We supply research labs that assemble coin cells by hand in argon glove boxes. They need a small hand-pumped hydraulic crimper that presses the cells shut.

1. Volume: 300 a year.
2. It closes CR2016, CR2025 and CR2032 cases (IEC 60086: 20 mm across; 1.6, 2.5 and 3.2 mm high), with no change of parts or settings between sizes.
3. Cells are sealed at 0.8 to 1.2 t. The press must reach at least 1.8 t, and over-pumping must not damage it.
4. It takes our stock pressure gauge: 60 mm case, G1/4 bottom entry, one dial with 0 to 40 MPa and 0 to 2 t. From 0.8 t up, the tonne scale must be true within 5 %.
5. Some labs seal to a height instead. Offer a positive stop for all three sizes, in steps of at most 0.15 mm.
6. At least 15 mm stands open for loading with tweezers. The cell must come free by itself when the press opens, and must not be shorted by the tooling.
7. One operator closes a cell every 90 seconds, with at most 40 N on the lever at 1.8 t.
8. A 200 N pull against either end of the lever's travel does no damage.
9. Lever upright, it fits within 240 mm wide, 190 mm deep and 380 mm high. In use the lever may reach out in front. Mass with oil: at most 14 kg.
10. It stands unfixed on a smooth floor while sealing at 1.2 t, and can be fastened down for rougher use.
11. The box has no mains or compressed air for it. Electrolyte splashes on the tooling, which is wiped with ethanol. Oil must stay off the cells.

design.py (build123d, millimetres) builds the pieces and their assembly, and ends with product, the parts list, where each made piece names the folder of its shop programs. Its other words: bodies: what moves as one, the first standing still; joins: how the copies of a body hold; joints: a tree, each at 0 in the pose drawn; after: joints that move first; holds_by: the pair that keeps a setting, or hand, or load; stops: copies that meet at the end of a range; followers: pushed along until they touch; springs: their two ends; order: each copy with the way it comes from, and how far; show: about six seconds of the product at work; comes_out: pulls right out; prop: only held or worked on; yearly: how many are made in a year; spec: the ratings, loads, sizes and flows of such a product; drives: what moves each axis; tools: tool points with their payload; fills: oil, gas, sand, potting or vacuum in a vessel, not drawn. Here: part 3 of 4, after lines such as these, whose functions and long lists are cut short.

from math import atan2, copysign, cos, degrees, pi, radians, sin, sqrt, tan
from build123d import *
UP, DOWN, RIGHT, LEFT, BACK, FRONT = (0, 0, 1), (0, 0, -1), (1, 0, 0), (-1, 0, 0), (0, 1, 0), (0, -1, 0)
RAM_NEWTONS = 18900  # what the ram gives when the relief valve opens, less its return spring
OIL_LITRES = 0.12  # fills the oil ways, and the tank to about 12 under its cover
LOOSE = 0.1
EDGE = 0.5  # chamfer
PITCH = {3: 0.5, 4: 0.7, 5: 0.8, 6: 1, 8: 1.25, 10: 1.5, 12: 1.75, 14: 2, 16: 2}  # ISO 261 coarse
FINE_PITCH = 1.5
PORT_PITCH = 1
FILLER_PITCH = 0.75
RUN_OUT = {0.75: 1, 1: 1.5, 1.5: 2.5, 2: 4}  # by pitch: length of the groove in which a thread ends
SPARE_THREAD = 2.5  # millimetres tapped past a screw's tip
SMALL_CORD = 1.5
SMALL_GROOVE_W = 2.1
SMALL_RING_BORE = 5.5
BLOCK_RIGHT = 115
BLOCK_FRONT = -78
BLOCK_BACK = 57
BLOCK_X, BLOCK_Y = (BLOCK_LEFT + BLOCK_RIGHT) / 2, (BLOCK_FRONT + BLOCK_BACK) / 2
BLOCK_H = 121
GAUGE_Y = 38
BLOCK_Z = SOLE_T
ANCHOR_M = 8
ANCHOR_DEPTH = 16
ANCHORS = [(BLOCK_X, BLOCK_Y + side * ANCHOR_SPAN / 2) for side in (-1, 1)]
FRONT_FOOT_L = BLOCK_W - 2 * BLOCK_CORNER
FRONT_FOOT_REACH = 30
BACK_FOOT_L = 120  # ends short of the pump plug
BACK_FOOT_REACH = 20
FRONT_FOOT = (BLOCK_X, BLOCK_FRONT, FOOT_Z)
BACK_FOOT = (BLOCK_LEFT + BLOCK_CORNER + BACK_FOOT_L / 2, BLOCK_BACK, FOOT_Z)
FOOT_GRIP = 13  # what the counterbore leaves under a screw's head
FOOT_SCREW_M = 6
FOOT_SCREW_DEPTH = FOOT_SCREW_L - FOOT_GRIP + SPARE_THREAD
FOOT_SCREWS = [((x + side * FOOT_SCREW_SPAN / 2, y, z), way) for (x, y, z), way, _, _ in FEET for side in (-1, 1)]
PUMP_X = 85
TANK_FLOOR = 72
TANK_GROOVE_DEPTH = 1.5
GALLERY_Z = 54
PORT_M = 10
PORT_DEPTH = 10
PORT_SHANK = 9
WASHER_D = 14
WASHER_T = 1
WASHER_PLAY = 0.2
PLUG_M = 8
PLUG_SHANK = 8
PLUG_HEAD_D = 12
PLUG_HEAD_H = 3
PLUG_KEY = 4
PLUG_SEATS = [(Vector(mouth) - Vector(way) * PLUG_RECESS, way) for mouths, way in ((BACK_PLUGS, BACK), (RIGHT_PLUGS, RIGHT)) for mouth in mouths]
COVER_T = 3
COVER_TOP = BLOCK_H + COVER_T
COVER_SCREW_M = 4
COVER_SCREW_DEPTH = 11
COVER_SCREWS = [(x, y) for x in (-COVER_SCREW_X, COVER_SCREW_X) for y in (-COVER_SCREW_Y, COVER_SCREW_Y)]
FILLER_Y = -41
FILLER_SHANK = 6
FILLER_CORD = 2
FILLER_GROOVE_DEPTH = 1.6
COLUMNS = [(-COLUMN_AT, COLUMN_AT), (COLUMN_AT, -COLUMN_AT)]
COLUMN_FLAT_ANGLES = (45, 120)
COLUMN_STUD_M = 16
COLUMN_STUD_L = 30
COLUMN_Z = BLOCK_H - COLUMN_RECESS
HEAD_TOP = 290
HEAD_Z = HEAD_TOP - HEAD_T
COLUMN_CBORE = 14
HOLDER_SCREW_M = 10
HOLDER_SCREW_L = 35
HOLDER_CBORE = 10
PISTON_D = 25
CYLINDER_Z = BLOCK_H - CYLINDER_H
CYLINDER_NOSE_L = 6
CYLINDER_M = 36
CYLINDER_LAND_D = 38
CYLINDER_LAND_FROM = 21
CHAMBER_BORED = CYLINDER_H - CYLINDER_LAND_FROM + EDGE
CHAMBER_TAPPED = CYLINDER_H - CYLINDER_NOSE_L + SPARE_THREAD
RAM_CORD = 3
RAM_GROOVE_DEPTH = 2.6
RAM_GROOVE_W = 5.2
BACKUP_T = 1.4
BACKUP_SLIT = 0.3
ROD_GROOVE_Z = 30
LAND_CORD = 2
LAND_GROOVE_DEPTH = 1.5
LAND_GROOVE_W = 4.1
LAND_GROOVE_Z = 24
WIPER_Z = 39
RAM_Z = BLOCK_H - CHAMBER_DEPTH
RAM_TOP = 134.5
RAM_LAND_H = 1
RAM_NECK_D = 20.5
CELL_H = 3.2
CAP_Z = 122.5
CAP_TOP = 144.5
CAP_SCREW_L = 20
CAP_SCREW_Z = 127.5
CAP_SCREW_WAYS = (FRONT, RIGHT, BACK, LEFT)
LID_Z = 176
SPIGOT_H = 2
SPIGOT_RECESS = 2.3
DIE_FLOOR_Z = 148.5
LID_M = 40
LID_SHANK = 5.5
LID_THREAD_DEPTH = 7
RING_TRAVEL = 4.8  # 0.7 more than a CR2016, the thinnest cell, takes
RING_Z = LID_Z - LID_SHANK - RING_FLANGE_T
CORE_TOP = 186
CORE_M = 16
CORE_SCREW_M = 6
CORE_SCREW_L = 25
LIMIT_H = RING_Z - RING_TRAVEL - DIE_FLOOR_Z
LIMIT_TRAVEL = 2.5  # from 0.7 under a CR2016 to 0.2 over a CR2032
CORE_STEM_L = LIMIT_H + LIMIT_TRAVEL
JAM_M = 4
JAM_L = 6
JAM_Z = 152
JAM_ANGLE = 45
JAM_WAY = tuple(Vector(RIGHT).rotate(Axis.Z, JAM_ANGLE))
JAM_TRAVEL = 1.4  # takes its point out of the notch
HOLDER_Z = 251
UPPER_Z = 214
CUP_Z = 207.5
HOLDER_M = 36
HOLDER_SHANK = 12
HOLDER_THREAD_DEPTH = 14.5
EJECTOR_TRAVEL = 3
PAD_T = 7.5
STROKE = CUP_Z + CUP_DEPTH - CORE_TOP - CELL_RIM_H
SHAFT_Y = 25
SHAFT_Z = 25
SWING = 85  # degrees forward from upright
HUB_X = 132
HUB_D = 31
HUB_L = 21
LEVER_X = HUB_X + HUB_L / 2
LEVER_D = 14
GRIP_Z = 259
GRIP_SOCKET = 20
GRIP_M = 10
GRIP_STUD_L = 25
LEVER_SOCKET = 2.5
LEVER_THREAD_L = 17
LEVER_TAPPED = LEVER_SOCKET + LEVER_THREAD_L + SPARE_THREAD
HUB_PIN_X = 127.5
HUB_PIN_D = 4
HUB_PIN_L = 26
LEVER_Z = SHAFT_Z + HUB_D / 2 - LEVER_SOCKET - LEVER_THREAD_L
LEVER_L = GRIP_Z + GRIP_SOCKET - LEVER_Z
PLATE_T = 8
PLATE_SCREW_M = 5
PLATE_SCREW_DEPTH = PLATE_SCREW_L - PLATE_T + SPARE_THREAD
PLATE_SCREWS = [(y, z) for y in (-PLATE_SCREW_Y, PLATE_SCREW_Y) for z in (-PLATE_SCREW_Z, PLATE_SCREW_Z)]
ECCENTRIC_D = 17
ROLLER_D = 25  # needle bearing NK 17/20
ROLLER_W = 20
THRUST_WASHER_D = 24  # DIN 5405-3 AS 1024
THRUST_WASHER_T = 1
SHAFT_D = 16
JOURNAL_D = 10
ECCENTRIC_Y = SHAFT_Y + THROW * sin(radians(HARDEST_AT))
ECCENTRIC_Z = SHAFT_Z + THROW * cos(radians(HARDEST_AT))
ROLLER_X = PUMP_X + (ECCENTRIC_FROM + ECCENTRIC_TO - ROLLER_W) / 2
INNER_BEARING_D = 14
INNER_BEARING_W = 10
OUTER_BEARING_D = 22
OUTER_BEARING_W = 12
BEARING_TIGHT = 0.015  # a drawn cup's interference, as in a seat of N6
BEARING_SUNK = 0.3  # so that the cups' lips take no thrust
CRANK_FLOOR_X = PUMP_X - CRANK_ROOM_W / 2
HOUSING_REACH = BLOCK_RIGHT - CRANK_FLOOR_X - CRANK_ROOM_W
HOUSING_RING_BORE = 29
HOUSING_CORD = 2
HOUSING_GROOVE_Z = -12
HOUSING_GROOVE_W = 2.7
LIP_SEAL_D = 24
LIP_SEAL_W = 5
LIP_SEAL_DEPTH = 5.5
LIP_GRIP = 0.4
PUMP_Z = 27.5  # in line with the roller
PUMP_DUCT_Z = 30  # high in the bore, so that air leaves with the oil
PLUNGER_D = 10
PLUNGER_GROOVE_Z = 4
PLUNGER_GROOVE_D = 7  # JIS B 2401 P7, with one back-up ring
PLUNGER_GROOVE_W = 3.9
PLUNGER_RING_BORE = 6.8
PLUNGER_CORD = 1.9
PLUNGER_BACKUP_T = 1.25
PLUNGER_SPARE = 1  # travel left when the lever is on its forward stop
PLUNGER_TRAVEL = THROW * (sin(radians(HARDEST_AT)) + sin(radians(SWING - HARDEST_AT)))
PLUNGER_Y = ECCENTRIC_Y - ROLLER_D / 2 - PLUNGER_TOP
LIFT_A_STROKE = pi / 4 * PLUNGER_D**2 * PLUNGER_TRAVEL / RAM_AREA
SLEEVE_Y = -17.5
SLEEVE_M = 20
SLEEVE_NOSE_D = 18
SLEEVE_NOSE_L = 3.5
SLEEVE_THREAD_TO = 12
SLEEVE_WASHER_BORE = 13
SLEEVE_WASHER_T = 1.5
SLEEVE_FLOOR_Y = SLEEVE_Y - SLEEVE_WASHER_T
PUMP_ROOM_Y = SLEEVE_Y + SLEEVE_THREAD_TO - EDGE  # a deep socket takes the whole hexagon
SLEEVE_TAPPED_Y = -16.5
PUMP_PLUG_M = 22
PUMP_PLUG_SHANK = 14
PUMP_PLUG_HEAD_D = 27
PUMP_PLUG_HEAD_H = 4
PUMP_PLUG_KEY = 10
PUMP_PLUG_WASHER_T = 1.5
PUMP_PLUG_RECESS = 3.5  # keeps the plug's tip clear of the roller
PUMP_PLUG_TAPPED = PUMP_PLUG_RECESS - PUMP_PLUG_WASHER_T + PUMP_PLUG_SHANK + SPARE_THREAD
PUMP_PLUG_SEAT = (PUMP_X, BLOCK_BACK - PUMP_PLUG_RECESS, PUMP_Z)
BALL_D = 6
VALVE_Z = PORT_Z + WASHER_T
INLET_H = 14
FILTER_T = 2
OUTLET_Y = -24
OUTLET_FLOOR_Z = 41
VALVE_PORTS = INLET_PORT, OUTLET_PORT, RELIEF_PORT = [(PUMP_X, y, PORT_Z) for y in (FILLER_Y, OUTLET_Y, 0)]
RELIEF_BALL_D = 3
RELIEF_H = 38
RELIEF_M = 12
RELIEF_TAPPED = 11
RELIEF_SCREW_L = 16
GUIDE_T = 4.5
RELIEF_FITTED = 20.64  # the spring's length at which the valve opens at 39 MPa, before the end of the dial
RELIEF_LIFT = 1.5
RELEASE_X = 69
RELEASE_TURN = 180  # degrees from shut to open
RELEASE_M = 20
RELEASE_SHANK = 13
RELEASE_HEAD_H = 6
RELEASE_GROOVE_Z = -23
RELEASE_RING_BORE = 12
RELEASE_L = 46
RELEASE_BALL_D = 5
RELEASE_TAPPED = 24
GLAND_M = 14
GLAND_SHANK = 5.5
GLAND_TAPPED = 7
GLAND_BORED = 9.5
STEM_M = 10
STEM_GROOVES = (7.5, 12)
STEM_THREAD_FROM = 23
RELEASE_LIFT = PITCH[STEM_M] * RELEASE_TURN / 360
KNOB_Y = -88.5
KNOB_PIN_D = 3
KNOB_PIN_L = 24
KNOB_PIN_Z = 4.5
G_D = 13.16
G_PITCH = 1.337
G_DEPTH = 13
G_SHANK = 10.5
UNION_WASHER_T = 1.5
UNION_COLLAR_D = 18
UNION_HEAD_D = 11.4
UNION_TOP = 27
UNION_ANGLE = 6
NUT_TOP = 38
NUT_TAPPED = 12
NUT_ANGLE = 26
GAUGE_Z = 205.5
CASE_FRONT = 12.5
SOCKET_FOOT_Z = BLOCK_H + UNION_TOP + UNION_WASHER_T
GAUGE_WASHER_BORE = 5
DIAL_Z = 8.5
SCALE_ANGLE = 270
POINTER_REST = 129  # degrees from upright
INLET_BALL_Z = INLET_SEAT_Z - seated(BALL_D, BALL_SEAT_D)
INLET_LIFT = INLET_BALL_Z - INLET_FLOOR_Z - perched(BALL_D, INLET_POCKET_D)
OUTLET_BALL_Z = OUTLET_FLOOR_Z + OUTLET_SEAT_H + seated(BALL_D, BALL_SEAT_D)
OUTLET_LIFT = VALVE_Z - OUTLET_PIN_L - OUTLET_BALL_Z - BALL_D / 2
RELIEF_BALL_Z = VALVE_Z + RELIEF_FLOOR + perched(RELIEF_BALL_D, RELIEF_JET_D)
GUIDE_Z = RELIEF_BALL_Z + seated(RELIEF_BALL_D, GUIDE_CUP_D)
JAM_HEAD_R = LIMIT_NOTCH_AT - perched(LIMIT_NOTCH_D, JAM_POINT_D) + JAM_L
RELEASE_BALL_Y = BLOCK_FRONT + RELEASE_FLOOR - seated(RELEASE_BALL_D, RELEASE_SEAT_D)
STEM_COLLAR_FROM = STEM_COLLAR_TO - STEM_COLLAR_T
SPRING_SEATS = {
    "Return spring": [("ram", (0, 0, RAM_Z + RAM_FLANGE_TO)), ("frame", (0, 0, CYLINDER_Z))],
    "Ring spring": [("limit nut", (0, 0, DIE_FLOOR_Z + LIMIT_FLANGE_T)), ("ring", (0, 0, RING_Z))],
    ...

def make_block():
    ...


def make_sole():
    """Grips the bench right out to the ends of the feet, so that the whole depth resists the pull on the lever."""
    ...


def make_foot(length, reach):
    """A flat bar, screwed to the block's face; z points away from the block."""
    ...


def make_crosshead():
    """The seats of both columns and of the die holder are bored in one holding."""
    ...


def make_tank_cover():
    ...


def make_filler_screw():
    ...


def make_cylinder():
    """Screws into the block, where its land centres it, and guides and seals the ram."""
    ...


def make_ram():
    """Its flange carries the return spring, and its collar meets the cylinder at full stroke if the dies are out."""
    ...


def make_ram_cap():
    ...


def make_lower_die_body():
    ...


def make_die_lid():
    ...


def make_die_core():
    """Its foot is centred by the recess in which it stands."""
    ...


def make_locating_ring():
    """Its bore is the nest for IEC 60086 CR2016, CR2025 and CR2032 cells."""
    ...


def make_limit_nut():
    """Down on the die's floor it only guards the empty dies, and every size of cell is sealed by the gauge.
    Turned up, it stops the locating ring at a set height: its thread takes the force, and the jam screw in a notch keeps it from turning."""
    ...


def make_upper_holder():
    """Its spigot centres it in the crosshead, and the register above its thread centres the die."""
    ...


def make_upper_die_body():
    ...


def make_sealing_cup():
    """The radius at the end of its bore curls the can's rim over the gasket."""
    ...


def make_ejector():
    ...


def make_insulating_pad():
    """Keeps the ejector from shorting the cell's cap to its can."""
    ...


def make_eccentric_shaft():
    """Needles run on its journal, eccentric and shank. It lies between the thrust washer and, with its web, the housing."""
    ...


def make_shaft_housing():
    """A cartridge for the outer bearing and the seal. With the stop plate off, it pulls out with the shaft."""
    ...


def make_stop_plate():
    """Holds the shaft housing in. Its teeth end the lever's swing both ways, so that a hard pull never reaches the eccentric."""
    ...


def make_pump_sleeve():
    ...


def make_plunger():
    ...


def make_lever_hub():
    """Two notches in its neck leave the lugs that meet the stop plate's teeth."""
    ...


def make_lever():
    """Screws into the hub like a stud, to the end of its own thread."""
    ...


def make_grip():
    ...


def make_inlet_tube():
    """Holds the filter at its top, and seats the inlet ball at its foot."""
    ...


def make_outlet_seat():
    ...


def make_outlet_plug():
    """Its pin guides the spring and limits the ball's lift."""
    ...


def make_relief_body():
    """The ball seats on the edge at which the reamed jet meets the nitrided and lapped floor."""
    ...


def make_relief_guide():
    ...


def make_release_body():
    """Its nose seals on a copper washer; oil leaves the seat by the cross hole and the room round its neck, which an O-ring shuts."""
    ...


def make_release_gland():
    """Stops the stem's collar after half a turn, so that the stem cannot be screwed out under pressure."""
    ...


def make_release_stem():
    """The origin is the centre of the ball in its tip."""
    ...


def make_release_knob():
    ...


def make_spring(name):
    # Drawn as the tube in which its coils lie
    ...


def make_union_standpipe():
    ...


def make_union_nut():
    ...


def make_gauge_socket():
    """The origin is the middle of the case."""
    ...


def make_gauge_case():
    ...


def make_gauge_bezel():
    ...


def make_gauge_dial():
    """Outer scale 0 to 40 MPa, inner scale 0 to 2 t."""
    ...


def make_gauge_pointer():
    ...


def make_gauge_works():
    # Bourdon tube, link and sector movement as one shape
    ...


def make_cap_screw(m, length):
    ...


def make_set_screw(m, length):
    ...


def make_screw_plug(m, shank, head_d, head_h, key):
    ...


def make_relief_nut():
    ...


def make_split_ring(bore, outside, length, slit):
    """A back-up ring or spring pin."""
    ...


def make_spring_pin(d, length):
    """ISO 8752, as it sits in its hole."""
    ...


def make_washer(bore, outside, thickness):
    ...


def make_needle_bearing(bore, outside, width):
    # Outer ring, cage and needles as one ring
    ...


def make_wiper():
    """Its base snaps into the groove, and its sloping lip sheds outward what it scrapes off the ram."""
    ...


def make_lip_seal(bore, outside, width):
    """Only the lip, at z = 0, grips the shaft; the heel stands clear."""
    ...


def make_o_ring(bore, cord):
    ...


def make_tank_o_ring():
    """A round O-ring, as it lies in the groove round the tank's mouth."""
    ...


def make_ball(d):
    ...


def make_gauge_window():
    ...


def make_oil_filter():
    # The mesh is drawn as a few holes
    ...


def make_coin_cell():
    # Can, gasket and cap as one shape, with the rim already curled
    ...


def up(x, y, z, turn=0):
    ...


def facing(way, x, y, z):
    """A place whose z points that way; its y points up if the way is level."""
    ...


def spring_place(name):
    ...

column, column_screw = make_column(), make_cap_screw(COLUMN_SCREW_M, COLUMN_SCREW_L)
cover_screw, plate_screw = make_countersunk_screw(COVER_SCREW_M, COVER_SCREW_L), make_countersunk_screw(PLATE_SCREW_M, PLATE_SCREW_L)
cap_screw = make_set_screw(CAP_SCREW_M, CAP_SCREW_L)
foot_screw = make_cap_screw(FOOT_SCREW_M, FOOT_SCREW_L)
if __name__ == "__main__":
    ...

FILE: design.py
    gallery_plug = make_screw_plug(PLUG_M, PLUG_SHANK, PLUG_HEAD_D, PLUG_HEAD_H, PLUG_KEY)
    pump_plug = make_screw_plug(PUMP_PLUG_M, PUMP_PLUG_SHANK, PUMP_PLUG_HEAD_D, PUMP_PLUG_HEAD_H, PUMP_PLUG_KEY)
    plug_washer = make_washer(PLUG_M + WASHER_PLAY, PLUG_HEAD_D, WASHER_T)
    valve_washer = make_washer(PORT_M + WASHER_PLAY, WASHER_D, WASHER_T)
    small_o_ring = make_o_ring(SMALL_RING_BORE, SMALL_CORD)

    plug_seats = [facing(outward, *seat) for seat, outward in PLUG_SEATS]
    at_pump_plug = facing(BACK, *PUMP_PLUG_SEAT)
    at_housing = facing(RIGHT, BLOCK_RIGHT, SHAFT_Y, SHAFT_Z)
    at_plunger = facing(BACK, PUMP_X, PLUNGER_Y, PUMP_Z)
    at_release = facing(FRONT, RELEASE_X, BLOCK_FRONT, GALLERY_Z)
    at_stem = facing(FRONT, RELEASE_X, RELEASE_BALL_Y, GALLERY_Z)
    at_knob = facing(FRONT, RELEASE_X, KNOB_Y, GALLERY_Z)
    at_gauge = facing(FRONT, PUMP_X, GAUGE_Y, GAUGE_Z)
    in_groove = SMALL_GROOVE_W / 2
    land_root, rod_root = CYLINDER_LAND_D - 2 * LAND_GROOVE_DEPTH, PISTON_D + 2 * RAM_GROOVE_DEPTH
    # What a back-up ring leaves of its groove for the O-ring, on the side of the pressure
    land_room, rod_room, plunger_room = LAND_GROOVE_W - BACKUP_T, RAM_GROOVE_W - BACKUP_T, PLUNGER_GROOVE_W - PLUNGER_BACKUP_T

    assembly = Compound(children=[
        up(0, 0, 0) * make_block(),  # Block-1
        up(BLOCK_X, BLOCK_Y, 0) * make_sole(),  # Sole-1
        facing(FRONT, *FRONT_FOOT) * make_foot(FRONT_FOOT_L, FRONT_FOOT_REACH),  # Front foot-1
        facing(BACK, *BACK_FOOT) * make_foot(BACK_FOOT_L, BACK_FOOT_REACH),  # Back foot-1
        *[facing(outward, *seat) * Pos(Z=FOOT_GRIP) * foot_screw for seat, outward in FOOT_SCREWS],  # Foot screw
        *[up(x, y, COLUMN_Z, turn) * column for (x, y), turn in zip(COLUMNS, COLUMN_FLAT_ANGLES)],  # Column
        up(0, 0, HEAD_Z) * make_crosshead(),  # Crosshead-1
        *[up(x, y, HEAD_TOP - COLUMN_CBORE) * column_screw for x, y in COLUMNS],  # Column screw
        up(0, 0, BLOCK_H - TANK_GROOVE_DEPTH / 2) * make_tank_o_ring(),  # Tank O-ring-1
        up(PUMP_X, 0, BLOCK_H) * make_tank_cover(),  # Tank cover-1
        *[up(PUMP_X + x, y, COVER_TOP) * cover_screw for x, y in COVER_SCREWS],  # Cover screw
        up(PUMP_X, FILLER_Y, COVER_TOP) * make_filler_screw(),  # Filler screw-1
        up(PUMP_X, FILLER_Y, COVER_TOP + FILLER_GROOVE_DEPTH / 2) * make_o_ring(PORT_M, FILLER_CORD),  # Filler O-ring-1
        *[seat * plug_washer for seat in plug_seats],  # Plug washer
        *[seat * Pos(Z=WASHER_T) * gallery_plug for seat in plug_seats],  # Gallery plug

        up(0, 0, CYLINDER_Z) * make_cylinder(),  # Cylinder-1
        up(0, 0, CYLINDER_Z + LAND_GROOVE_Z + land_room / 2) * make_o_ring(land_root, LAND_CORD),  # Cylinder O-ring-1
        up(0, 0, CYLINDER_Z + LAND_GROOVE_Z + land_room) * make_split_ring(land_root, CYLINDER_LAND_D, BACKUP_T, BACKUP_SLIT),  # Cylinder back-up ring-1
        up(0, 0, CYLINDER_Z + ROD_GROOVE_Z + rod_room / 2) * make_o_ring(PISTON_D, RAM_CORD),  # Rod O-ring-1
        up(0, 0, CYLINDER_Z + ROD_GROOVE_Z + rod_room) * make_split_ring(PISTON_D, rod_root, BACKUP_T, BACKUP_SLIT),  # Rod back-up ring-1
        up(0, 0, CYLINDER_Z + WIPER_Z) * make_wiper(),  # Wiper-1
        up(0, 0, RAM_Z) * make_ram(),  # Ram-1
        spring_place("Return spring") * make_spring("Return spring"),  # Return spring-1

        up(0, 0, CAP_Z) * make_ram_cap(),  # Ram cap-1
        *[facing(way, 0, 0, CAP_SCREW_Z) * Pos(Z=RAM_NECK_D / 2 + CAP_SCREW_L) * cap_screw for way in CAP_SCREW_WAYS],  # Cap set screw
        up(0, 0, CAP_TOP) * make_lower_die_body(),  # Lower die body-1
        up(0, 0, DIE_FLOOR_Z) * make_die_core(),  # Die core-1
        facing(DOWN, 0, 0, RAM_TOP) * make_cap_screw(CORE_SCREW_M, CORE_SCREW_L),  # Core screw-1
        up(0, 0, DIE_FLOOR_Z, JAM_ANGLE) * make_limit_nut(),  # Limit nut-1
        facing(JAM_WAY, 0, 0, JAM_Z) * Pos(Z=JAM_HEAD_R) * make_set_screw(JAM_M, JAM_L),  # Jam screw-1
        spring_place("Ring spring") * make_spring("Ring spring"),  # Ring spring-1
        up(0, 0, RING_Z) * make_locating_ring(),  # Locating ring-1
        up(0, 0, LID_Z) * make_die_lid(),  # Die lid-1
        up(0, 0, CORE_TOP) * make_coin_cell(),  # Coin cell-1

        up(0, 0, HOLDER_Z) * make_upper_holder(),  # Upper holder-1
        up(0, 0, HEAD_TOP - HOLDER_CBORE) * make_cap_screw(HOLDER_SCREW_M, HOLDER_SCREW_L),  # Holder screw-1
        up(0, 0, UPPER_Z) * make_upper_die_body(),  # Upper die body-1
        up(0, 0, CUP_Z) * make_sealing_cup(),  # Sealing cup-1
        up(0, 0, CUP_Z + PAD_T) * make_ejector(),  # Ejector-1
        up(0, 0, CUP_Z) * make_insulating_pad(),  # Insulating pad-1
        spring_place("Ejector spring") * make_spring("Ejector spring"),  # Ejector spring-1

        facing(BACK, PUMP_X, SLEEVE_FLOOR_Y, PUMP_Z) * make_washer(SLEEVE_WASHER_BORE + WASHER_PLAY, SLEEVE_NOSE_D, SLEEVE_WASHER_T),  # Sleeve washer-1
        facing(BACK, PUMP_X, SLEEVE_Y, PUMP_Z) * make_pump_sleeve(),  # Pump sleeve-1
        at_plunger * make_plunger(),  # Plunger-1
        at_plunger * Pos(Z=PLUNGER_GROOVE_Z + plunger_room / 2) * make_o_ring(PLUNGER_RING_BORE, PLUNGER_CORD),  # Plunger O-ring-1
        at_plunger * Pos(Z=PLUNGER_GROOVE_Z + plunger_room) * make_split_ring(PLUNGER_GROOVE_D, PLUNGER_D, PLUNGER_BACKUP_T, BACKUP_SLIT),  # Plunger back-up ring-1
        spring_place("Plunger spring") * make_spring("Plunger spring"),  # Plunger spring-1
        at_pump_plug * make_washer(PUMP_PLUG_M + WASHER_PLAY, PUMP_PLUG_HEAD_D, PUMP_PLUG_WASHER_T),  # Pump plug washer-1
        at_pump_plug * Pos(Z=PUMP_PLUG_WASHER_T) * pump_plug,  # Pump plug-1
        facing(LEFT, CRANK_FLOOR_X - BEARING_SUNK, SHAFT_Y, SHAFT_Z) * make_needle_bearing(JOURNAL_D, INNER_BEARING_D + BEARING_TIGHT, INNER_BEARING_W),  # Inner bearing-1
        facing(RIGHT, CRANK_FLOOR_X, SHAFT_Y, SHAFT_Z) * make_washer(JOURNAL_D + LOOSE, THRUST_WASHER_D, THRUST_WASHER_T),  # Thrust washer-1
        facing(RIGHT, PUMP_X, SHAFT_Y, SHAFT_Z) * make_eccentric_shaft(),  # Eccentric shaft-1
        facing(RIGHT, ROLLER_X, ECCENTRIC_Y, ECCENTRIC_Z) * make_needle_bearing(ECCENTRIC_D, ROLLER_D, ROLLER_W),  # Roller-1
        at_housing * make_shaft_housing(),  # Shaft housing-1
        at_housing * Pos(Z=BEARING_SUNK - HOUSING_REACH) * make_needle_bearing(SHAFT_D, OUTER_BEARING_D + BEARING_TIGHT, OUTER_BEARING_W),  # Outer bearing-1
        at_housing * Pos(Z=HOUSING_GROOVE_Z + HOUSING_GROOVE_W / 2) * make_o_ring(HOUSING_RING_BORE, HOUSING_CORD),  # Housing O-ring-1
        at_housing * Pos(Z=-LIP_SEAL_DEPTH) * make_lip_seal(SHAFT_D - LIP_GRIP, LIP_SEAL_D, LIP_SEAL_W),  # Shaft seal-1
        at_housing * make_stop_plate(),  # Stop plate-1
        *[at_housing * Pos(y, z, PLATE_T) * plate_screw for y, z in PLATE_SCREWS],  # Plate screw
        facing(RIGHT, HUB_X, SHAFT_Y, SHAFT_Z) * make_lever_hub(),  # Lever hub-1
        up(HUB_PIN_X, SHAFT_Y, SHAFT_Z - HUB_PIN_L / 2) * make_spring_pin(HUB_PIN_D, HUB_PIN_L),  # Hub pin-1
        up(LEVER_X, SHAFT_Y, LEVER_Z) * make_lever(),  # Lever-1
        up(LEVER_X, SHAFT_Y, GRIP_Z) * make_grip(),  # Grip-1

        *[up(*port) * valve_washer for port in VALVE_PORTS],  # Valve washer
        spring_place("Inlet spring") * make_spring("Inlet spring"),  # Inlet spring-1
        up(PUMP_X, FILLER_Y, INLET_BALL_Z) * make_ball(BALL_D),  # Inlet ball-1
        up(PUMP_X, FILLER_Y, VALVE_Z) * make_inlet_tube(),  # Inlet tube-1
        up(PUMP_X, FILLER_Y, VALVE_Z + INLET_H - FILTER_T) * make_oil_filter(),  # Oil filter-1
        up(PUMP_X, OUTLET_Y, OUTLET_FLOOR_Z) * make_outlet_seat(),  # Outlet seat-1
        up(PUMP_X, OUTLET_Y, OUTLET_BALL_Z) * make_ball(BALL_D),  # Outlet ball-1
        spring_place("Outlet spring") * make_spring("Outlet spring"),  # Outlet spring-1
        up(PUMP_X, OUTLET_Y, VALVE_Z) * make_outlet_plug(),  # Outlet plug-1
        up(PUMP_X, 0, VALVE_Z) * make_relief_body(),  # Relief body-1
        up(PUMP_X, 0, RELIEF_BALL_Z) * make_ball(RELIEF_BALL_D),  # Relief ball-1
        up(PUMP_X, 0, GUIDE_Z) * make_relief_guide(),  # Relief guide-1
        spring_place("Relief spring") * make_spring("Relief spring"),  # Relief spring-1
        up(PUMP_X, 0, GUIDE_Z + GUIDE_T + RELIEF_FITTED + RELIEF_SCREW_L) * make_set_screw(RELIEF_M, RELIEF_SCREW_L),  # Relief screw-1
        up(PUMP_X, 0, VALVE_Z + RELIEF_H) * make_relief_nut(),  # Relief nut-1

        at_release * Pos(Z=-RELEASE_L - WASHER_T) * valve_washer,  # Valve washer-4
        at_release * make_release_body(),  # Release body-1
        at_release * Pos(Z=RELEASE_GROOVE_Z + in_groove) * make_o_ring(RELEASE_RING_BORE, SMALL_CORD),  # Release O-ring-1
        at_stem * make_release_stem(),  # Release stem-1
        at_stem * make_ball(RELEASE_BALL_D),  # Release ball-1
        *[at_stem * Pos(Z=z + in_groove) * small_o_ring for z in STEM_GROOVES],  # Stem O-ring
        at_release * Pos(Z=RELEASE_HEAD_H) * make_release_gland(),  # Release gland-1
        at_knob * make_release_knob(),  # Release knob-1
        at_knob * facing(RIGHT, -KNOB_PIN_L / 2, 0, KNOB_PIN_Z) * make_spring_pin(KNOB_PIN_D, KNOB_PIN_L),  # Knob pin-1

        up(PUMP_X, GAUGE_Y, BLOCK_H) * make_washer(G_D + WASHER_PLAY, UNION_COLLAR_D, UNION_WASHER_T),  # Union washer-1
        up(PUMP_X, GAUGE_Y, BLOCK_H, UNION_ANGLE) * make_union_standpipe(),  # Union standpipe-1
        up(PUMP_X, GAUGE_Y, BLOCK_H, NUT_ANGLE) * make_union_nut(),  # Union nut-1
        up(PUMP_X, GAUGE_Y, BLOCK_H + UNION_TOP) * make_washer(GAUGE_WASHER_BORE, UNION_HEAD_D, UNION_WASHER_T),  # Gauge washer-1
        up(PUMP_X, GAUGE_Y, GAUGE_Z) * make_gauge_socket(),  # Gauge socket-1
        at_gauge * make_gauge_case(),  # Gauge case-1
        at_gauge * make_gauge_works(),  # Gauge works-1
        at_gauge * Pos(Z=DIAL_Z) * make_gauge_dial(),  # Gauge dial-1

        at_gauge * Rot(Z=POINTER_REST) * make_gauge_pointer(),  # Gauge pointer-1
        at_gauge * Pos(Z=CASE_FRONT) * make_gauge_window(),  # Gauge window-1
        at_gauge * make_gauge_bezel(),  # Gauge bezel-1
    ])


# Product


def made(name, material, finish, *threads):
    entry = {"folder": name.lower().replace(" ", "_"), "material": material, "finish": finish}
    return {name: entry | ({"threads": list(threads)} if threads else {})}


def male(d, pitch, start, end):
    return {"male": True, "d": d, "pitch": pitch, "from": [0, 0, start], "to": [0, 0, end]}


def female(d, pitch, at, way, start, end):
    return {"male": False, "d": d, "pitch": pitch, "from": list(Vector(at) + Vector(way) * start), "to": list(Vector(at) + Vector(way) * end)}


def o_ring(size):
    return {"bought": f"ORING {size}", "material": "rubber NBR"}


def backup_ring(size):
    return {"bought": f"split PTFE back-up ring {size}", "material": "PTFE", "finish": "white plastic", "flexible": True}


def copper_washer(size):
    return {"bought": f"copper sealing washer DIN 7603 {size}", "material": "copper", "finish": "copper"}


def spring_pin(size):
    return {"bought": f"slotted spring pin ISO 8752 {size}", "material": "spring steel", "finish": "blackened steel"}


def copies(name, count):
    return [f"{name}-{k + 1}" for k in range(count)]


def first(name):
    return {"put": [name]}


def put(names, way, travel):
    return {"put": [names] if isinstance(names, str) else names, "from": way, "travel": travel}


def slide(name, on, moves, at, axis, travel):
    return {"name": name, "type": "slide", "on": on, "moves": moves, "at": at, "axis": axis, "range": [0, travel]}


def threaded(name, on, moves, at, axis, pitch, travel):
    return {"name": name, "type": "screw", "on": on, "moves": moves, "at": at, "axis": axis, "pitch": pitch, "range": [0, 360 * travel / pitch]}


def pump_stroke(seconds, **moved):
    return [
        {"move": {"inlet valve": 0, "outlet valve": OUTLET_LIFT}, "seconds": 0.05},
        {"move": {"lever": SWING, **moved}, "seconds": seconds},
        {"move": {"inlet valve": INLET_LIFT, "outlet valve": 0}, "seconds": 0.05},
        {"move": {"lever": 0}, "seconds": 0.3},
    ]


def stop(joint, at, *between):
    return {"joint": joint, "at": at, "between": between}


GAUGE = "Bourdon pressure gauge 60 mm, 0-40 MPa and 0-2 t, bottom entry G1/4"
UNION = "swivel gauge union G1/4 male to G1/4 female, 630 bar"
GAUGE_PARTS = [f"Gauge {part}-1" for part in ("socket", "case", "works", "dial", "pointer", "window", "bezel")]
POINTER_SWEEP = POINTER_REST + SCALE_ANGLE / 2
PORT_THREAD = male(PORT_M, PORT_PITCH, -RUN_OUT[PORT_PITCH], -PORT_SHANK)
ORIGIN = (0, 0, 0)
IN_TANK = (PUMP_X + 12, OUTLET_Y, TANK_FLOOR + 20)
IN_GALLERY = (PUMP_X, GAUGE_Y / 2, GALLERY_Z)
IN_CYLINDER = (0, PISTON_D / 2, RAM_Z + RAM_LAND_H / 2)
IN_PUMP = (PUMP_X, (FILLER_Y + OUTLET_Y) / 2, PUMP_DUCT_Z)
CELL_TOUCHES = CUP_Z - CORE_TOP - CELL_H
SEALING_LIFTS = [STROKE - k * LIFT_A_STROKE for k in (3, 2, 1, 0)]
SEALING_READINGS = [share * POINTER_REST for share in (0, 0.1, 0.4, 1)]

product = {
    "name": "Manual hydraulic coin cell crimper, 2 t",
    "yearly": 300,
    "pieces": {
        **made(
            "Block", "aluminium 7075-T6", "#2f86e0 paint",
            *[female(COLUMN_STUD_M, PITCH[COLUMN_STUD_M], (x, y, COLUMN_Z), DOWN, 0, COLUMN_STUD_L + SPARE_THREAD) for x, y in COLUMNS],
            *[female(ANCHOR_M, PITCH[ANCHOR_M], (x, y, BLOCK_Z), UP, 0, ANCHOR_DEPTH) for x, y in ANCHORS],
            *[female(FOOT_SCREW_M, PITCH[FOOT_SCREW_M], seat, outward, 0, -FOOT_SCREW_DEPTH) for seat, outward in FOOT_SCREWS],
            *[female(PORT_M, PORT_PITCH, port, DOWN, 0, PORT_DEPTH) for port in VALVE_PORTS],
            *[female(COVER_SCREW_M, PITCH[COVER_SCREW_M], (PUMP_X + x, y, BLOCK_H), DOWN, 0, COVER_SCREW_DEPTH) for x, y in COVER_SCREWS],
            *[female(PLATE_SCREW_M, PITCH[PLATE_SCREW_M], (BLOCK_RIGHT, SHAFT_Y + y, SHAFT_Z + z), LEFT, 0, PLATE_SCREW_DEPTH) for y, z in PLATE_SCREWS],
            female(PUMP_PLUG_M, FINE_PITCH, (PUMP_X, BLOCK_BACK, PUMP_Z), FRONT, PUMP_PLUG_RECESS, PUMP_PLUG_TAPPED),
            female(SLEEVE_M, FINE_PITCH, (PUMP_X, 0, PUMP_Z), BACK, PUMP_ROOM_Y, SLEEVE_TAPPED_Y),
            female(RELEASE_M, FINE_PITCH, (RELEASE_X, BLOCK_FRONT, GALLERY_Z), BACK, 0, RELEASE_SHANK + SPARE_THREAD),
            female(CYLINDER_M, FINE_PITCH, (0, 0, BLOCK_H), DOWN, CHAMBER_BORED, CHAMBER_TAPPED),
            *[female(PLUG_M, PORT_PITCH, seat, outward, 0, -PORT_DEPTH) for seat, outward in PLUG_SEATS],
            female(G_D, G_PITCH, (PUMP_X, GAUGE_Y, BLOCK_H), DOWN, 0, G_DEPTH),
        ),
        **made("Column", "steel C45", "chrome", male(COLUMN_STUD_M, PITCH[COLUMN_STUD_M], -RUN_OUT[PITCH[COLUMN_STUD_M]], -COLUMN_STUD_L)),
        **made("Crosshead", "aluminium 7075-T6", "anodised aluminium"),
        **made("Tank cover", "stainless steel 304", "stainless steel", female(PORT_M, FILLER_PITCH, (0, FILLER_Y, 0), UP, COVER_T, 0)),
        **made("Filler screw", "brass C360", "chrome", male(PORT_M, FILLER_PITCH, -RUN_OUT[FILLER_PITCH], -FILLER_SHANK)),
        **made("Sole", "rubber NBR", "black rubber"),
        **made("Front foot", "aluminium 6061-T6", "anodised aluminium"),
        **made("Back foot", "aluminium 6061-T6", "anodised aluminium"),
        "Foot screw": {"bought": "ISO4762 M6x25", "finish": "stainless steel"},
        "Column screw": {"bought": "ISO4762 M14x25", "finish": "zinc steel"},
        "Cover screw": {"bought": "ISO10642 M4x12", "finish": "stainless steel"},
        "Tank O-ring": {"bought": "NBR O-ring 67x2", "material": "rubber NBR", "finish": "black rubber"},
        "Filler O-ring": o_ring("10x2"),
        "Plug washer": copper_washer("8x12x1"),
        "Gallery plug": {"bought": "screw plug DIN 908 M8x1", "material": "steel", "finish": "zinc steel", "threads": [male(PLUG_M, PORT_PITCH, 0, -PLUG_SHANK)]},

        **made("Cylinder", "alloy steel 42CrMo4", "chrome", male(CYLINDER_M, FINE_PITCH, CYLINDER_LAND_FROM - RUN_OUT[FINE_PITCH], CYLINDER_NOSE_L)),
        **made("Ram", "alloy steel 42CrMo4", "chrome"),
        **made("Return spring", "spring steel", "blackened steel"),
        "Cylinder O-ring": o_ring("35x2"),
        "Cylinder back-up ring": backup_ring("35x38x1.4"),
        "Rod O-ring": o_ring("25x3"),
        "Rod back-up ring": backup_ring("25x30.2x1.4"),
        "Wiper": {"bought": "snap-in rod wiper 25x33x5/6.5", "material": "rubber PU", "finish": "black rubber"},

        **made("Ram cap", "stainless steel 304", "stainless steel"),
        **made("Lower die body", "stainless steel 420", "stainless steel", female(LID_M, PORT_PITCH, (0, 0, LID_Z - CAP_TOP), DOWN, 0, LID_THREAD_DEPTH)),
        **made("Die lid", "stainless steel 304", "stainless steel", male(LID_M, PORT_PITCH, -RUN_OUT[PORT_PITCH], -LID_SHANK)),
        **made("Die core", "stainless steel 440C", "stainless steel", male(CORE_M, PORT_PITCH, EDGE, CORE_STEM_L - RUN_OUT[PORT_PITCH])),
        **made("Limit nut", "stainless steel 420", "stainless steel", female(CORE_M, PORT_PITCH, ORIGIN, UP, 0, LIMIT_H)),
        **made("Locating ring", "stainless steel 440C", "stainless steel"),
        **made("Ring spring", "stainless spring steel 301", "stainless steel"),
        "Cap set screw": {"bought": "ISO4026 M5x20", "finish": "stainless steel"},
        "Core screw": {"bought": "ISO4762 M6x25"},
        "Jam screw": {"bought": "ISO4026 M4x6", "finish": "stainless steel"},
        "Coin cell": {"bought": "coin cell case CR2032", "material": "stainless steel 304", "finish": "stainless steel", "grams": 3, "prop": True},

        **made("Upper holder", "stainless steel 304", "stainless steel", male(HOLDER_M, FINE_PITCH, -SPIGOT_H - RUN_OUT[FINE_PITCH], -HOLDER_SHANK)),
        **made("Upper die body", "stainless steel 420", "stainless steel", female(HOLDER_M, FINE_PITCH, (0, 0, HOLDER_Z - UPPER_Z), DOWN, SPIGOT_RECESS, HOLDER_THREAD_DEPTH)),
        **made("Sealing cup", "stainless steel 440C", "stainless steel"),
        **made("Ejector", "stainless steel 420", "stainless steel"),
        **made("Insulating pad", "PTFE", "white plastic"),
        **made("Ejector spring", "stainless spring steel 301", "stainless steel"),
        "Holder screw": {"bought": "ISO4762 M10x35", "finish": "zinc steel"},

        **made("Pump sleeve", "alloy steel 42CrMo4", "steel", male(SLEEVE_M, FINE_PITCH, SLEEVE_THREAD_TO, SLEEVE_NOSE_L)),
        **made("Plunger", "bearing steel 100Cr6", "steel"),
        **made("Plunger spring", "spring steel", "steel"),
        **made("Eccentric shaft", "case-hardening steel 16MnCr5", "steel"),
        **made("Shaft housing", "stainless steel 303", "stainless steel"),
        **made("Stop plate", "structural steel S355", "zinc steel"),
        **made("Lever hub", "stainless steel 420", "stainless steel", female(LEVER_D, FINE_PITCH, (0, HUB_D / 2, HUB_L / 2), FRONT, LEVER_SOCKET, LEVER_TAPPED)),
        **made(
            "Lever", "alloy steel 42CrMo4", "chrome",
            male(LEVER_D, FINE_PITCH, LEVER_THREAD_L, 0),
            male(GRIP_M, PITCH[GRIP_M], LEVER_L + RUN_OUT[PITCH[GRIP_M]], LEVER_L + GRIP_STUD_L),
        ),
        **made("Grip", "phenolic laminate", "#262428 plastic", female(GRIP_M, PITCH[GRIP_M], ORIGIN, UP, GRIP_SOCKET, GRIP_SOCKET + GRIP_STUD_L + SPARE_THREAD)),
        "Sleeve washer": copper_washer("13x18x1.5"),
        "Plate screw": {"bought": "ISO10642 M5x16", "finish": "zinc steel"},
        "Pump plug": {"bought": "screw plug DIN 908 M22x1.5", "material": "steel", "finish": "zinc steel", "threads": [male(PUMP_PLUG_M, FINE_PITCH, 0, -PUMP_PLUG_SHANK)]},
        "Pump plug washer": copper_washer("22x27x1.5"),
        "Plunger O-ring": o_ring("6.8x1.9"),
        "Plunger back-up ring": backup_ring("7x10x1.25"),
        "Housing O-ring": o_ring("29x2"),
        "Inner bearing": {"bought": "drawn cup needle bearing DIN 618 HK1010, 10x14x10", "material": "steel", "finish": "steel", "grams": 4},
        "Outer bearing": {"bought": "drawn cup needle bearing DIN 618 HK1612, 16x22x12", "material": "steel", "finish": "steel", "grams": 12},
        "Roller": {"bought": "needle bearing NK17/20, 17x25x20", "material": "bearing steel 100Cr6", "finish": "steel", "grams": 30},
        "Thrust washer": {"bought": "hardened thrust washer DIN 5405-3 AS1024, 10x24x1", "material": "spring steel", "finish": "steel"},
        "Shaft seal": {"bought": "radial shaft seal 16x24x5", "material": "rubber NBR", "finish": "black rubber"},
        "Hub pin": spring_pin("4x26"),

        **made("Inlet tube", "alloy steel 42CrMo4", "steel", PORT_THREAD),
        **made("Inlet spring", "stainless spring steel 301", "stainless steel"),
        **made("Outlet seat", "alloy steel 42CrMo4", "steel"),
        **made("Outlet spring", "stainless spring steel 301", "stainless steel"),
        **made("Outlet plug", "steel C45", "steel", PORT_THREAD),
        **made("Relief body", "alloy steel 42CrMo4", "steel", PORT_THREAD, female(RELIEF_M, PITCH[RELIEF_M], (0, 0, RELIEF_H), DOWN, 0, RELIEF_TAPPED)),
        **made("Relief guide", "steel C45", "steel"),
        **made("Relief spring", "spring steel", "steel"),
        "Valve washer": copper_washer("10x14x1"),
        "Inlet ball": {"bought": "BALL 6"},
        "Outlet ball": {"bought": "BALL 6"},
        "Relief ball": {"bought": "BALL 3"},
        "Relief screw": {"bought": "ISO4026 M12x16"},
        "Relief nut": {"bought": "ISO4035 M12"},
        "Oil filter": {"bought": "rimmed mesh filter disc 10x2, 100 mesh", "material": "stainless steel 304", "finish": "stainless steel"},

        **made(
            "Release body", "alloy steel 42CrMo4", "zinc steel",
            male(RELEASE_M, FINE_PITCH, EDGE - RUN_OUT[FINE_PITCH], -RELEASE_SHANK),
            female(GLAND_M, PORT_PITCH, (0, 0, RELEASE_HEAD_H), DOWN, 0, GLAND_TAPPED),
            female(STEM_M, PITCH[STEM_M], (0, 0, RELEASE_HEAD_H), DOWN, GLAND_BORED, RELEASE_TAPPED),
        ),
        **made("Release stem", "stainless steel 420", "stainless steel", male(STEM_M, PITCH[STEM_M], STEM_COLLAR_FROM - RUN_OUT[PITCH[STEM_M]], STEM_THREAD_FROM)),
        **made("Release gland", "brass C360", "brass", male(GLAND_M, PORT_PITCH, -RUN_OUT[PORT_PITCH], -GLAND_SHANK)),
        **made("Release knob", "aluminium 6061-T6", "anodised aluminium"),
        "Release O-ring": o_ring("12x1.5"),
        "Stem O-ring": o_ring("5.5x1.5"),
        "Release ball": {"bought": "BALL 5"},
        "Knob pin": spring_pin("3x24"),

        "Union washer": copper_washer("13x18x1.5"),
        "Gauge washer": {"bought": "copper gauge washer G1/4", "material": "copper", "finish": "copper"},
        "Union standpipe": {"bought": UNION, "material": "steel", "finish": "zinc steel", "threads": [male(G_D, G_PITCH, 0, -G_SHANK)]},
        "Union nut": {"bought": UNION, "material": "steel", "finish": "zinc steel", "threads": [female(G_D, G_PITCH, ORIGIN, UP, NUT_TOP, NUT_TOP - NUT_TAPPED)]},
        "Gauge socket": {
            "bought": GAUGE, "material": "stainless steel 304", "finish": "stainless steel",
            "threads": [male(G_D, G_PITCH, SOCKET_FOOT_Z - GAUGE_Z + G_SHANK, SOCKET_FOOT_Z - GAUGE_Z)],
        },
        "Gauge case": {"bought": GAUGE, "material": "stainless steel 304", "finish": "stainless steel"},
        "Gauge works": {"bought": GAUGE, "material": "phosphor bronze", "finish": "brass", "grams": 15},
        "Gauge dial": {"bought": GAUGE, "material": "aluminium 5052-H32", "finish": "#eef2f8 paint"},
        "Gauge pointer": {"bought": GAUGE, "material": "aluminium 5052-H32", "finish": "black paint"},
        "Gauge window": {"bought": GAUGE, "material": "glass", "finish": "clear"},
        "Gauge bezel": {"bought": GAUGE, "material": "stainless steel 304", "finish": "chrome"},
    },
    "bodies": {
        "frame": ["Block-1"],
        "lever": ["Eccentric shaft-1", "Lever hub-1", "Hub pin-1", "Lever-1", "Grip-1"],
        "roller": ["Roller-1"],
        "plunger": ["Plunger-1", "Plunger O-ring-1", "Plunger back-up ring-1"],
        "ram": ["Ram-1", "Ram cap-1", *copies("Cap set screw", 4), "Lower die body-1", "Die core-1", "Core screw-1", "Die lid-1", "Coin cell-1"],
        "limit nut": ["Limit nut-1", "Ring spring-1"],
        "jam screw": ["Jam screw-1"],
        "ring": ["Locating ring-1"],
        "ejector": ["Ejector-1", "Insulating pad-1"],
        "knob": ["Release stem-1", "Release ball-1", *copies("Stem O-ring", 2), "Release knob-1", "Knob pin-1"],
        "inlet ball": ["Inlet ball-1"],
        "outlet ball": ["Outlet ball-1"],
        "relief poppet": ["Relief guide-1", "Relief ball-1"],
        "pointer": ["Gauge pointer-1"],
        "filler": ["Filler screw-1", "Filler O-ring-1"],
    },
    "joins": [
        ["Sealing cup-1", "Upper die body-1", "press"],
        ["Insulating pad-1", "Ejector-1", "press"],
        ["Inner bearing-1", "Block-1", "press"],
        ["Outer bearing-1", "Shaft housing-1", "press"],
        ["Shaft seal-1", "Shaft housing-1", "press"],
        ["Hub pin-1", "Lever hub-1", "press"],
        ["Hub pin-1", "Eccentric shaft-1", "press"],
        ["Outlet seat-1", "Block-1", "press"],
        ["Oil filter-1", "Inlet tube-1", "press"],
        ["Release ball-1", "Release stem-1", "press"],
        ["Knob pin-1", "Release knob-1", "press"],
        ["Knob pin-1", "Release stem-1", "press"],
        ["Coin cell-1", "Die core-1", "rests"],
        ["Sole-1", "Block-1", "glue"],
        ["Sole-1", "Front foot-1", "glue"],
        ["Sole-1", "Back foot-1", "glue"],
    ],
    "joints": [
        {
            "name": "lever", "type": "hinge", "on": "frame", "moves": "lever", "at": (BLOCK_RIGHT, SHAFT_Y, SHAFT_Z),
            "axis": RIGHT, "range": [0, SWING], "holds_by": "hand",
        },
        {"name": "roller", "type": "hinge", "on": "lever", "moves": "roller", "at": (PUMP_X, ECCENTRIC_Y, ECCENTRIC_Z), "axis": RIGHT},
        slide("plunger", "frame", "plunger", (PUMP_X, 0, PUMP_Z), FRONT, PLUNGER_TRAVEL + PLUNGER_SPARE),
        # The ram's stroke ends on the CR2032; it goes 1.6 further on a CR2016, and to 25 with the dies out
        slide("ram", "frame", "ram", (0, 0, RAM_Z), UP, STROKE) | {"after": {"ejector": STROKE - CELL_TOUCHES}},
        slide("ring", "ram", "ring", (0, 0, LID_Z), DOWN, RING_TRAVEL),
        slide("ejector", "frame", "ejector", (0, 0, UPPER_Z), UP, EJECTOR_TRAVEL) | {"holds_by": "load"},
        threaded("sealed height", "ram", "limit nut", (0, 0, DIE_FLOOR_Z), UP, PORT_PITCH, LIMIT_TRAVEL)
        | {"after": {"jam screw": 360 * JAM_TRAVEL / PITCH[JAM_M]}, "holds_by": ["Jam screw-1", "Limit nut-1"]},
        threaded("jam screw", "ram", "jam screw", (0, 0, JAM_Z), JAM_WAY, PITCH[JAM_M], JAM_TRAVEL),
        threaded("release", "frame", "knob", (RELEASE_X, BLOCK_FRONT, GALLERY_Z), FRONT, PITCH[STEM_M], RELEASE_LIFT),
        slide("inlet valve", "frame", "inlet ball", (PUMP_X, FILLER_Y, INLET_BALL_Z), DOWN, INLET_LIFT) | {"holds_by": "load"},
        slide("outlet valve", "frame", "outlet ball", (PUMP_X, OUTLET_Y, OUTLET_BALL_Z), UP, OUTLET_LIFT) | {"holds_by": "load"},
        # The relief screw is set once at the works and locked by its nut, and has no joint
        slide("relief valve", "frame", "relief poppet", (PUMP_X, 0, GUIDE_Z), UP, RELIEF_LIFT) | {"holds_by": "load"},
        {
            "name": "pointer", "type": "hinge", "on": "frame", "moves": "pointer", "at": (PUMP_X, GAUGE_Y, GAUGE_Z),
            "axis": BACK, "range": [0, POINTER_SWEEP], "holds_by": "load",
        },
        threaded("filler", "frame", "filler", (PUMP_X, FILLER_Y, COVER_TOP), UP, FILLER_PITCH, FILLER_SHANK) | {"comes_out": True},
    ],
    "stops": [
        stop("lever", 0, "Lever hub-1", "Stop plate-1"),
        stop("lever", SWING, "Lever hub-1", "Stop plate-1"),
        stop("plunger", PLUNGER_TRAVEL + PLUNGER_SPARE, "Plunger-1", "Pump sleeve-1"),
        stop("ram", 0, "Ram-1", "Block-1"),
        stop("ring", 0, "Locating ring-1", "Die lid-1"),
        stop("ring", RING_TRAVEL, "Locating ring-1", "Limit nut-1"),
        stop("ejector", 0, "Ejector-1", "Sealing cup-1"),
        stop("ejector", EJECTOR_TRAVEL, "Ejector-1", "Upper holder-1"),
        stop("sealed height", 0, "Limit nut-1", "Lower die body-1"),
        stop("sealed height", 360 * LIMIT_TRAVEL / PORT_PITCH, "Limit nut-1", "Die core-1"),
        stop("jam screw", 0, "Jam screw-1", "Limit nut-1"),
        stop("release", 0, "Release ball-1", "Release body-1"),
        stop("release", RELEASE_TURN, "Release stem-1", "Release gland-1"),
        stop("inlet valve", 0, "Inlet ball-1", "Inlet tube-1"),
        stop("inlet valve", INLET_LIFT, "Inlet ball-1", "Block-1"),
        stop("outlet valve", 0, "Outlet ball-1", "Outlet seat-1"),
        stop("outlet valve", OUTLET_LIFT, "Outlet ball-1", "Outlet plug-1"),
        stop("relief valve", 0, "Relief ball-1", "Relief body-1"),
        stop("relief valve", RELIEF_LIFT, "Relief guide-1", "Relief screw-1"),
        stop("pointer", 0, "Gauge pointer-1", "Gauge dial-1"),
        stop("filler", 0, "Filler screw-1", "Tank cover-1"),
    ],
    "followers": [
        {"joint": "plunger", "between": ["Plunger-1", "Roller-1"], "toward": -1},
        {"joint": "ring", "between": ["Locating ring-1", "Sealing cup-1"], "toward": -1},
    ],
    "springs": [{"copy": f"{name}-1", "from": start, "to": end} for name, (start, end) in SPRING_SEATS.items()],
    "drives": [{"joint": "ram", "by": ["Cylinder-1", "Ram-1"], "rated": RAM_NEWTONS, "peak": RAM_NEWTONS, "speed": LIFT_A_STROKE, "brake": False}],
    "tools": [{"on": "Die core-1", "at": (0, 0, CORE_TOP), "payload_kg": 0.003}],
    "fills": [{"in": "Block-1", "of": "mineral oil", "litres": OIL_LITRES}],
    "order": [
        first("Block-1"),
        put("Front foot-1", FRONT, 10),
        put("Back foot-1", BACK, 10),
        *[put(name, outward, 45) for name, (_, outward) in zip(copies("Foot screw", 4), FOOT_SCREWS)],
        put("Sole-1", DOWN, 10),
        *[put(name, outward, 10) for name, (_, outward) in zip(copies("Plug washer", 4), PLUG_SEATS)],
        *[put(name, outward, 20) for name, (_, outward) in zip(copies("Gallery plug", 4), PLUG_SEATS)],
        # Pump; grease holds the thrust washer, and a rod through the open bore the plunger, while the shaft goes in
        put("Inner bearing-1", RIGHT, 60),
        put("Thrust washer-1", RIGHT, 50),
        put("Sleeve washer-1", BACK, 85),
        put("Pump sleeve-1", BACK, 85),
        put("Plunger spring-1", BACK, 65),
        {"group": "plunger", "steps": [first("Plunger-1"), put("Plunger back-up ring-1", FRONT, 15), put("Plunger O-ring-1", FRONT, 15)]},
        put("@plunger", BACK, 80),
        {"group": "shaft", "steps": [first("Eccentric shaft-1"), put("Roller-1", LEFT, 40)]},
        put("@shaft", RIGHT, 60),
        {"group": "housing", "steps": [first("Shaft housing-1"), put("Outer bearing-1", LEFT, 30), put("Shaft seal-1", RIGHT, 15), put("Housing O-ring-1", LEFT, 25)]},
        put("@housing", RIGHT, 65),
        put("Stop plate-1", RIGHT, 25),
        put(copies("Plate screw", 4), RIGHT, 20),
        put("Pump plug washer-1", BACK, 10),
        put("Pump plug-1", BACK, 30),
        # Valves in the tank's floor
        put(copies("Valve washer", 3), UP, 55),
        put("Outlet seat-1", UP, 85),
        put("Outlet ball-1", UP, 85),
        put("Outlet spring-1", UP, 80),
        put("Outlet plug-1", UP, 75),
        put("Inlet spring-1", UP, 110),
        put("Inlet ball-1", UP, 100),
        {"group": "inlet", "steps": [first("Inlet tube-1"), put("Oil filter-1", UP, 10)]},
        put("@inlet", UP, 95),
        {"group": "relief", "steps": [
            first("Relief body-1"),
            put("Relief ball-1", UP, 40),
            put("Relief guide-1", UP, 40),
            put("Relief spring-1", UP, 35),
            put("Relief screw-1", UP, 15),
            put("Relief nut-1", UP, 15),
        ]},
        put("@relief", UP, 65),
        # Ram and cylinder; the cylinder is pressed down on the spring until its thread starts
        put("Ram-1", UP, 115),
        put("Return spring-1", UP, 125),
        {"group": "cylinder", "steps": [
            first("Cylinder-1"),
            put("Rod O-ring-1", UP, 20),
            put("Rod back-up ring-1", UP, 20),
            put("Wiper-1", UP, 15),
            put("Cylinder back-up ring-1", DOWN, 35),
            put("Cylinder O-ring-1", DOWN, 35),
        ]},
        put("@cylinder", UP, 65),
        # Release valve
        put("Valve washer-4", FRONT, 50),
        {"group": "release body", "steps": [first("Release body-1"), put("Release O-ring-1", BACK, 45)]},
        put("@release body", FRONT, 50),
        {"group": "stem", "steps": [first("Release stem-1"), put("Release ball-1", BACK, 10), put("Stem O-ring-2", BACK, 25), put("Stem O-ring-1", BACK, 20)]},
        put("@stem", FRONT, 50),
        put("Release gland-1", FRONT, 30),
        put("Release knob-1", FRONT, 20),
        put("Knob pin-1", LEFT, 40),
        # Lever
        put("Lever hub-1", RIGHT, 25),
        put("Hub pin-1", UP, 35),
        put("Lever-1", UP, 20),
        put("Grip-1", UP, 50),
        # Cover and gauge
        put("Tank O-ring-1", UP, 20),
        put("Tank cover-1", UP, 20),
        put(copies("Cover screw", 4), UP, 20),
        {"group": "filler", "steps": [first("Filler screw-1"), put("Filler O-ring-1", DOWN, 15)]},
        put("@filler", UP, 15),
        put("Union washer-1", UP, 10),
        put(["Union standpipe-1", "Union nut-1"], UP, 20),
        put("Gauge washer-1", UP, 20),
        put(GAUGE_PARTS, UP, 20),
        # Dies and frame; the limit nut is run down to the floor once the core screw is tight
        {"group": "core", "steps": [first("Die core-1"), put("Limit nut-1", DOWN, 20)]},
        {"group": "lower die", "steps": [
            first("Ram cap-1"),
            put("Lower die body-1", UP, 10),
            put("@core", UP, 30),
            put("Core screw-1", DOWN, 45),
            put("Jam screw-1", JAM_WAY, 15),
            put("Ring spring-1", UP, 40),
            put("Locating ring-1", UP, 25),
            put("Die lid-1", UP, 25),
        ]},
        put("@lower die", UP, 20),
        *[put(name, way, 20) for name, way in zip(copies("Cap set screw", 4), CAP_SCREW_WAYS)],
        put(copies("Column", 2), UP, 40),
        {"group": "ejector", "steps": [first("Ejector-1"), put("Insulating pad-1", DOWN, 15)]},
        {"group": "head", "steps": [
            first("Upper die body-1"),
            put("Sealing cup-1", DOWN, 15),
            put("@ejector", UP, 50),
            put("Ejector spring-1", UP, 30),
            put("Upper holder-1", UP, 15),
            put("Crosshead-1", UP, 10),
            put("Holder screw-1", UP, 35),
        ]},
        put("@head", UP, 70),
        put(copies("Column screw", 2), UP, 45),
        {"put": ["Coin cell-1"], "path": [(0, 0, 10), (0, -70, 0)]},
    ],
    "show": [
        *pump_stroke(0.4, ram=CELL_TOUCHES / 2),
        *pump_stroke(0.4, ram=SEALING_LIFTS[0] - LIFT_A_STROKE),
        *[step for lift, reading in zip(SEALING_LIFTS, SEALING_READINGS) for step in pump_stroke(0.5, ram=lift, ejector=lift - CELL_TOUCHES, pointer=reading)],
        {"move": {"inlet valve": 0}, "seconds": 0.1},
        {"move": {"release": RELEASE_TURN, "pointer": 0}, "seconds": 0.8},
        {"move": {"ram": CELL_TOUCHES, "ejector": 0}, "seconds": 0.3},
        {"move": {"ram": 0}, "seconds": 0.8},
        {"move": {"release": 0}, "seconds": 0.6},
    ],
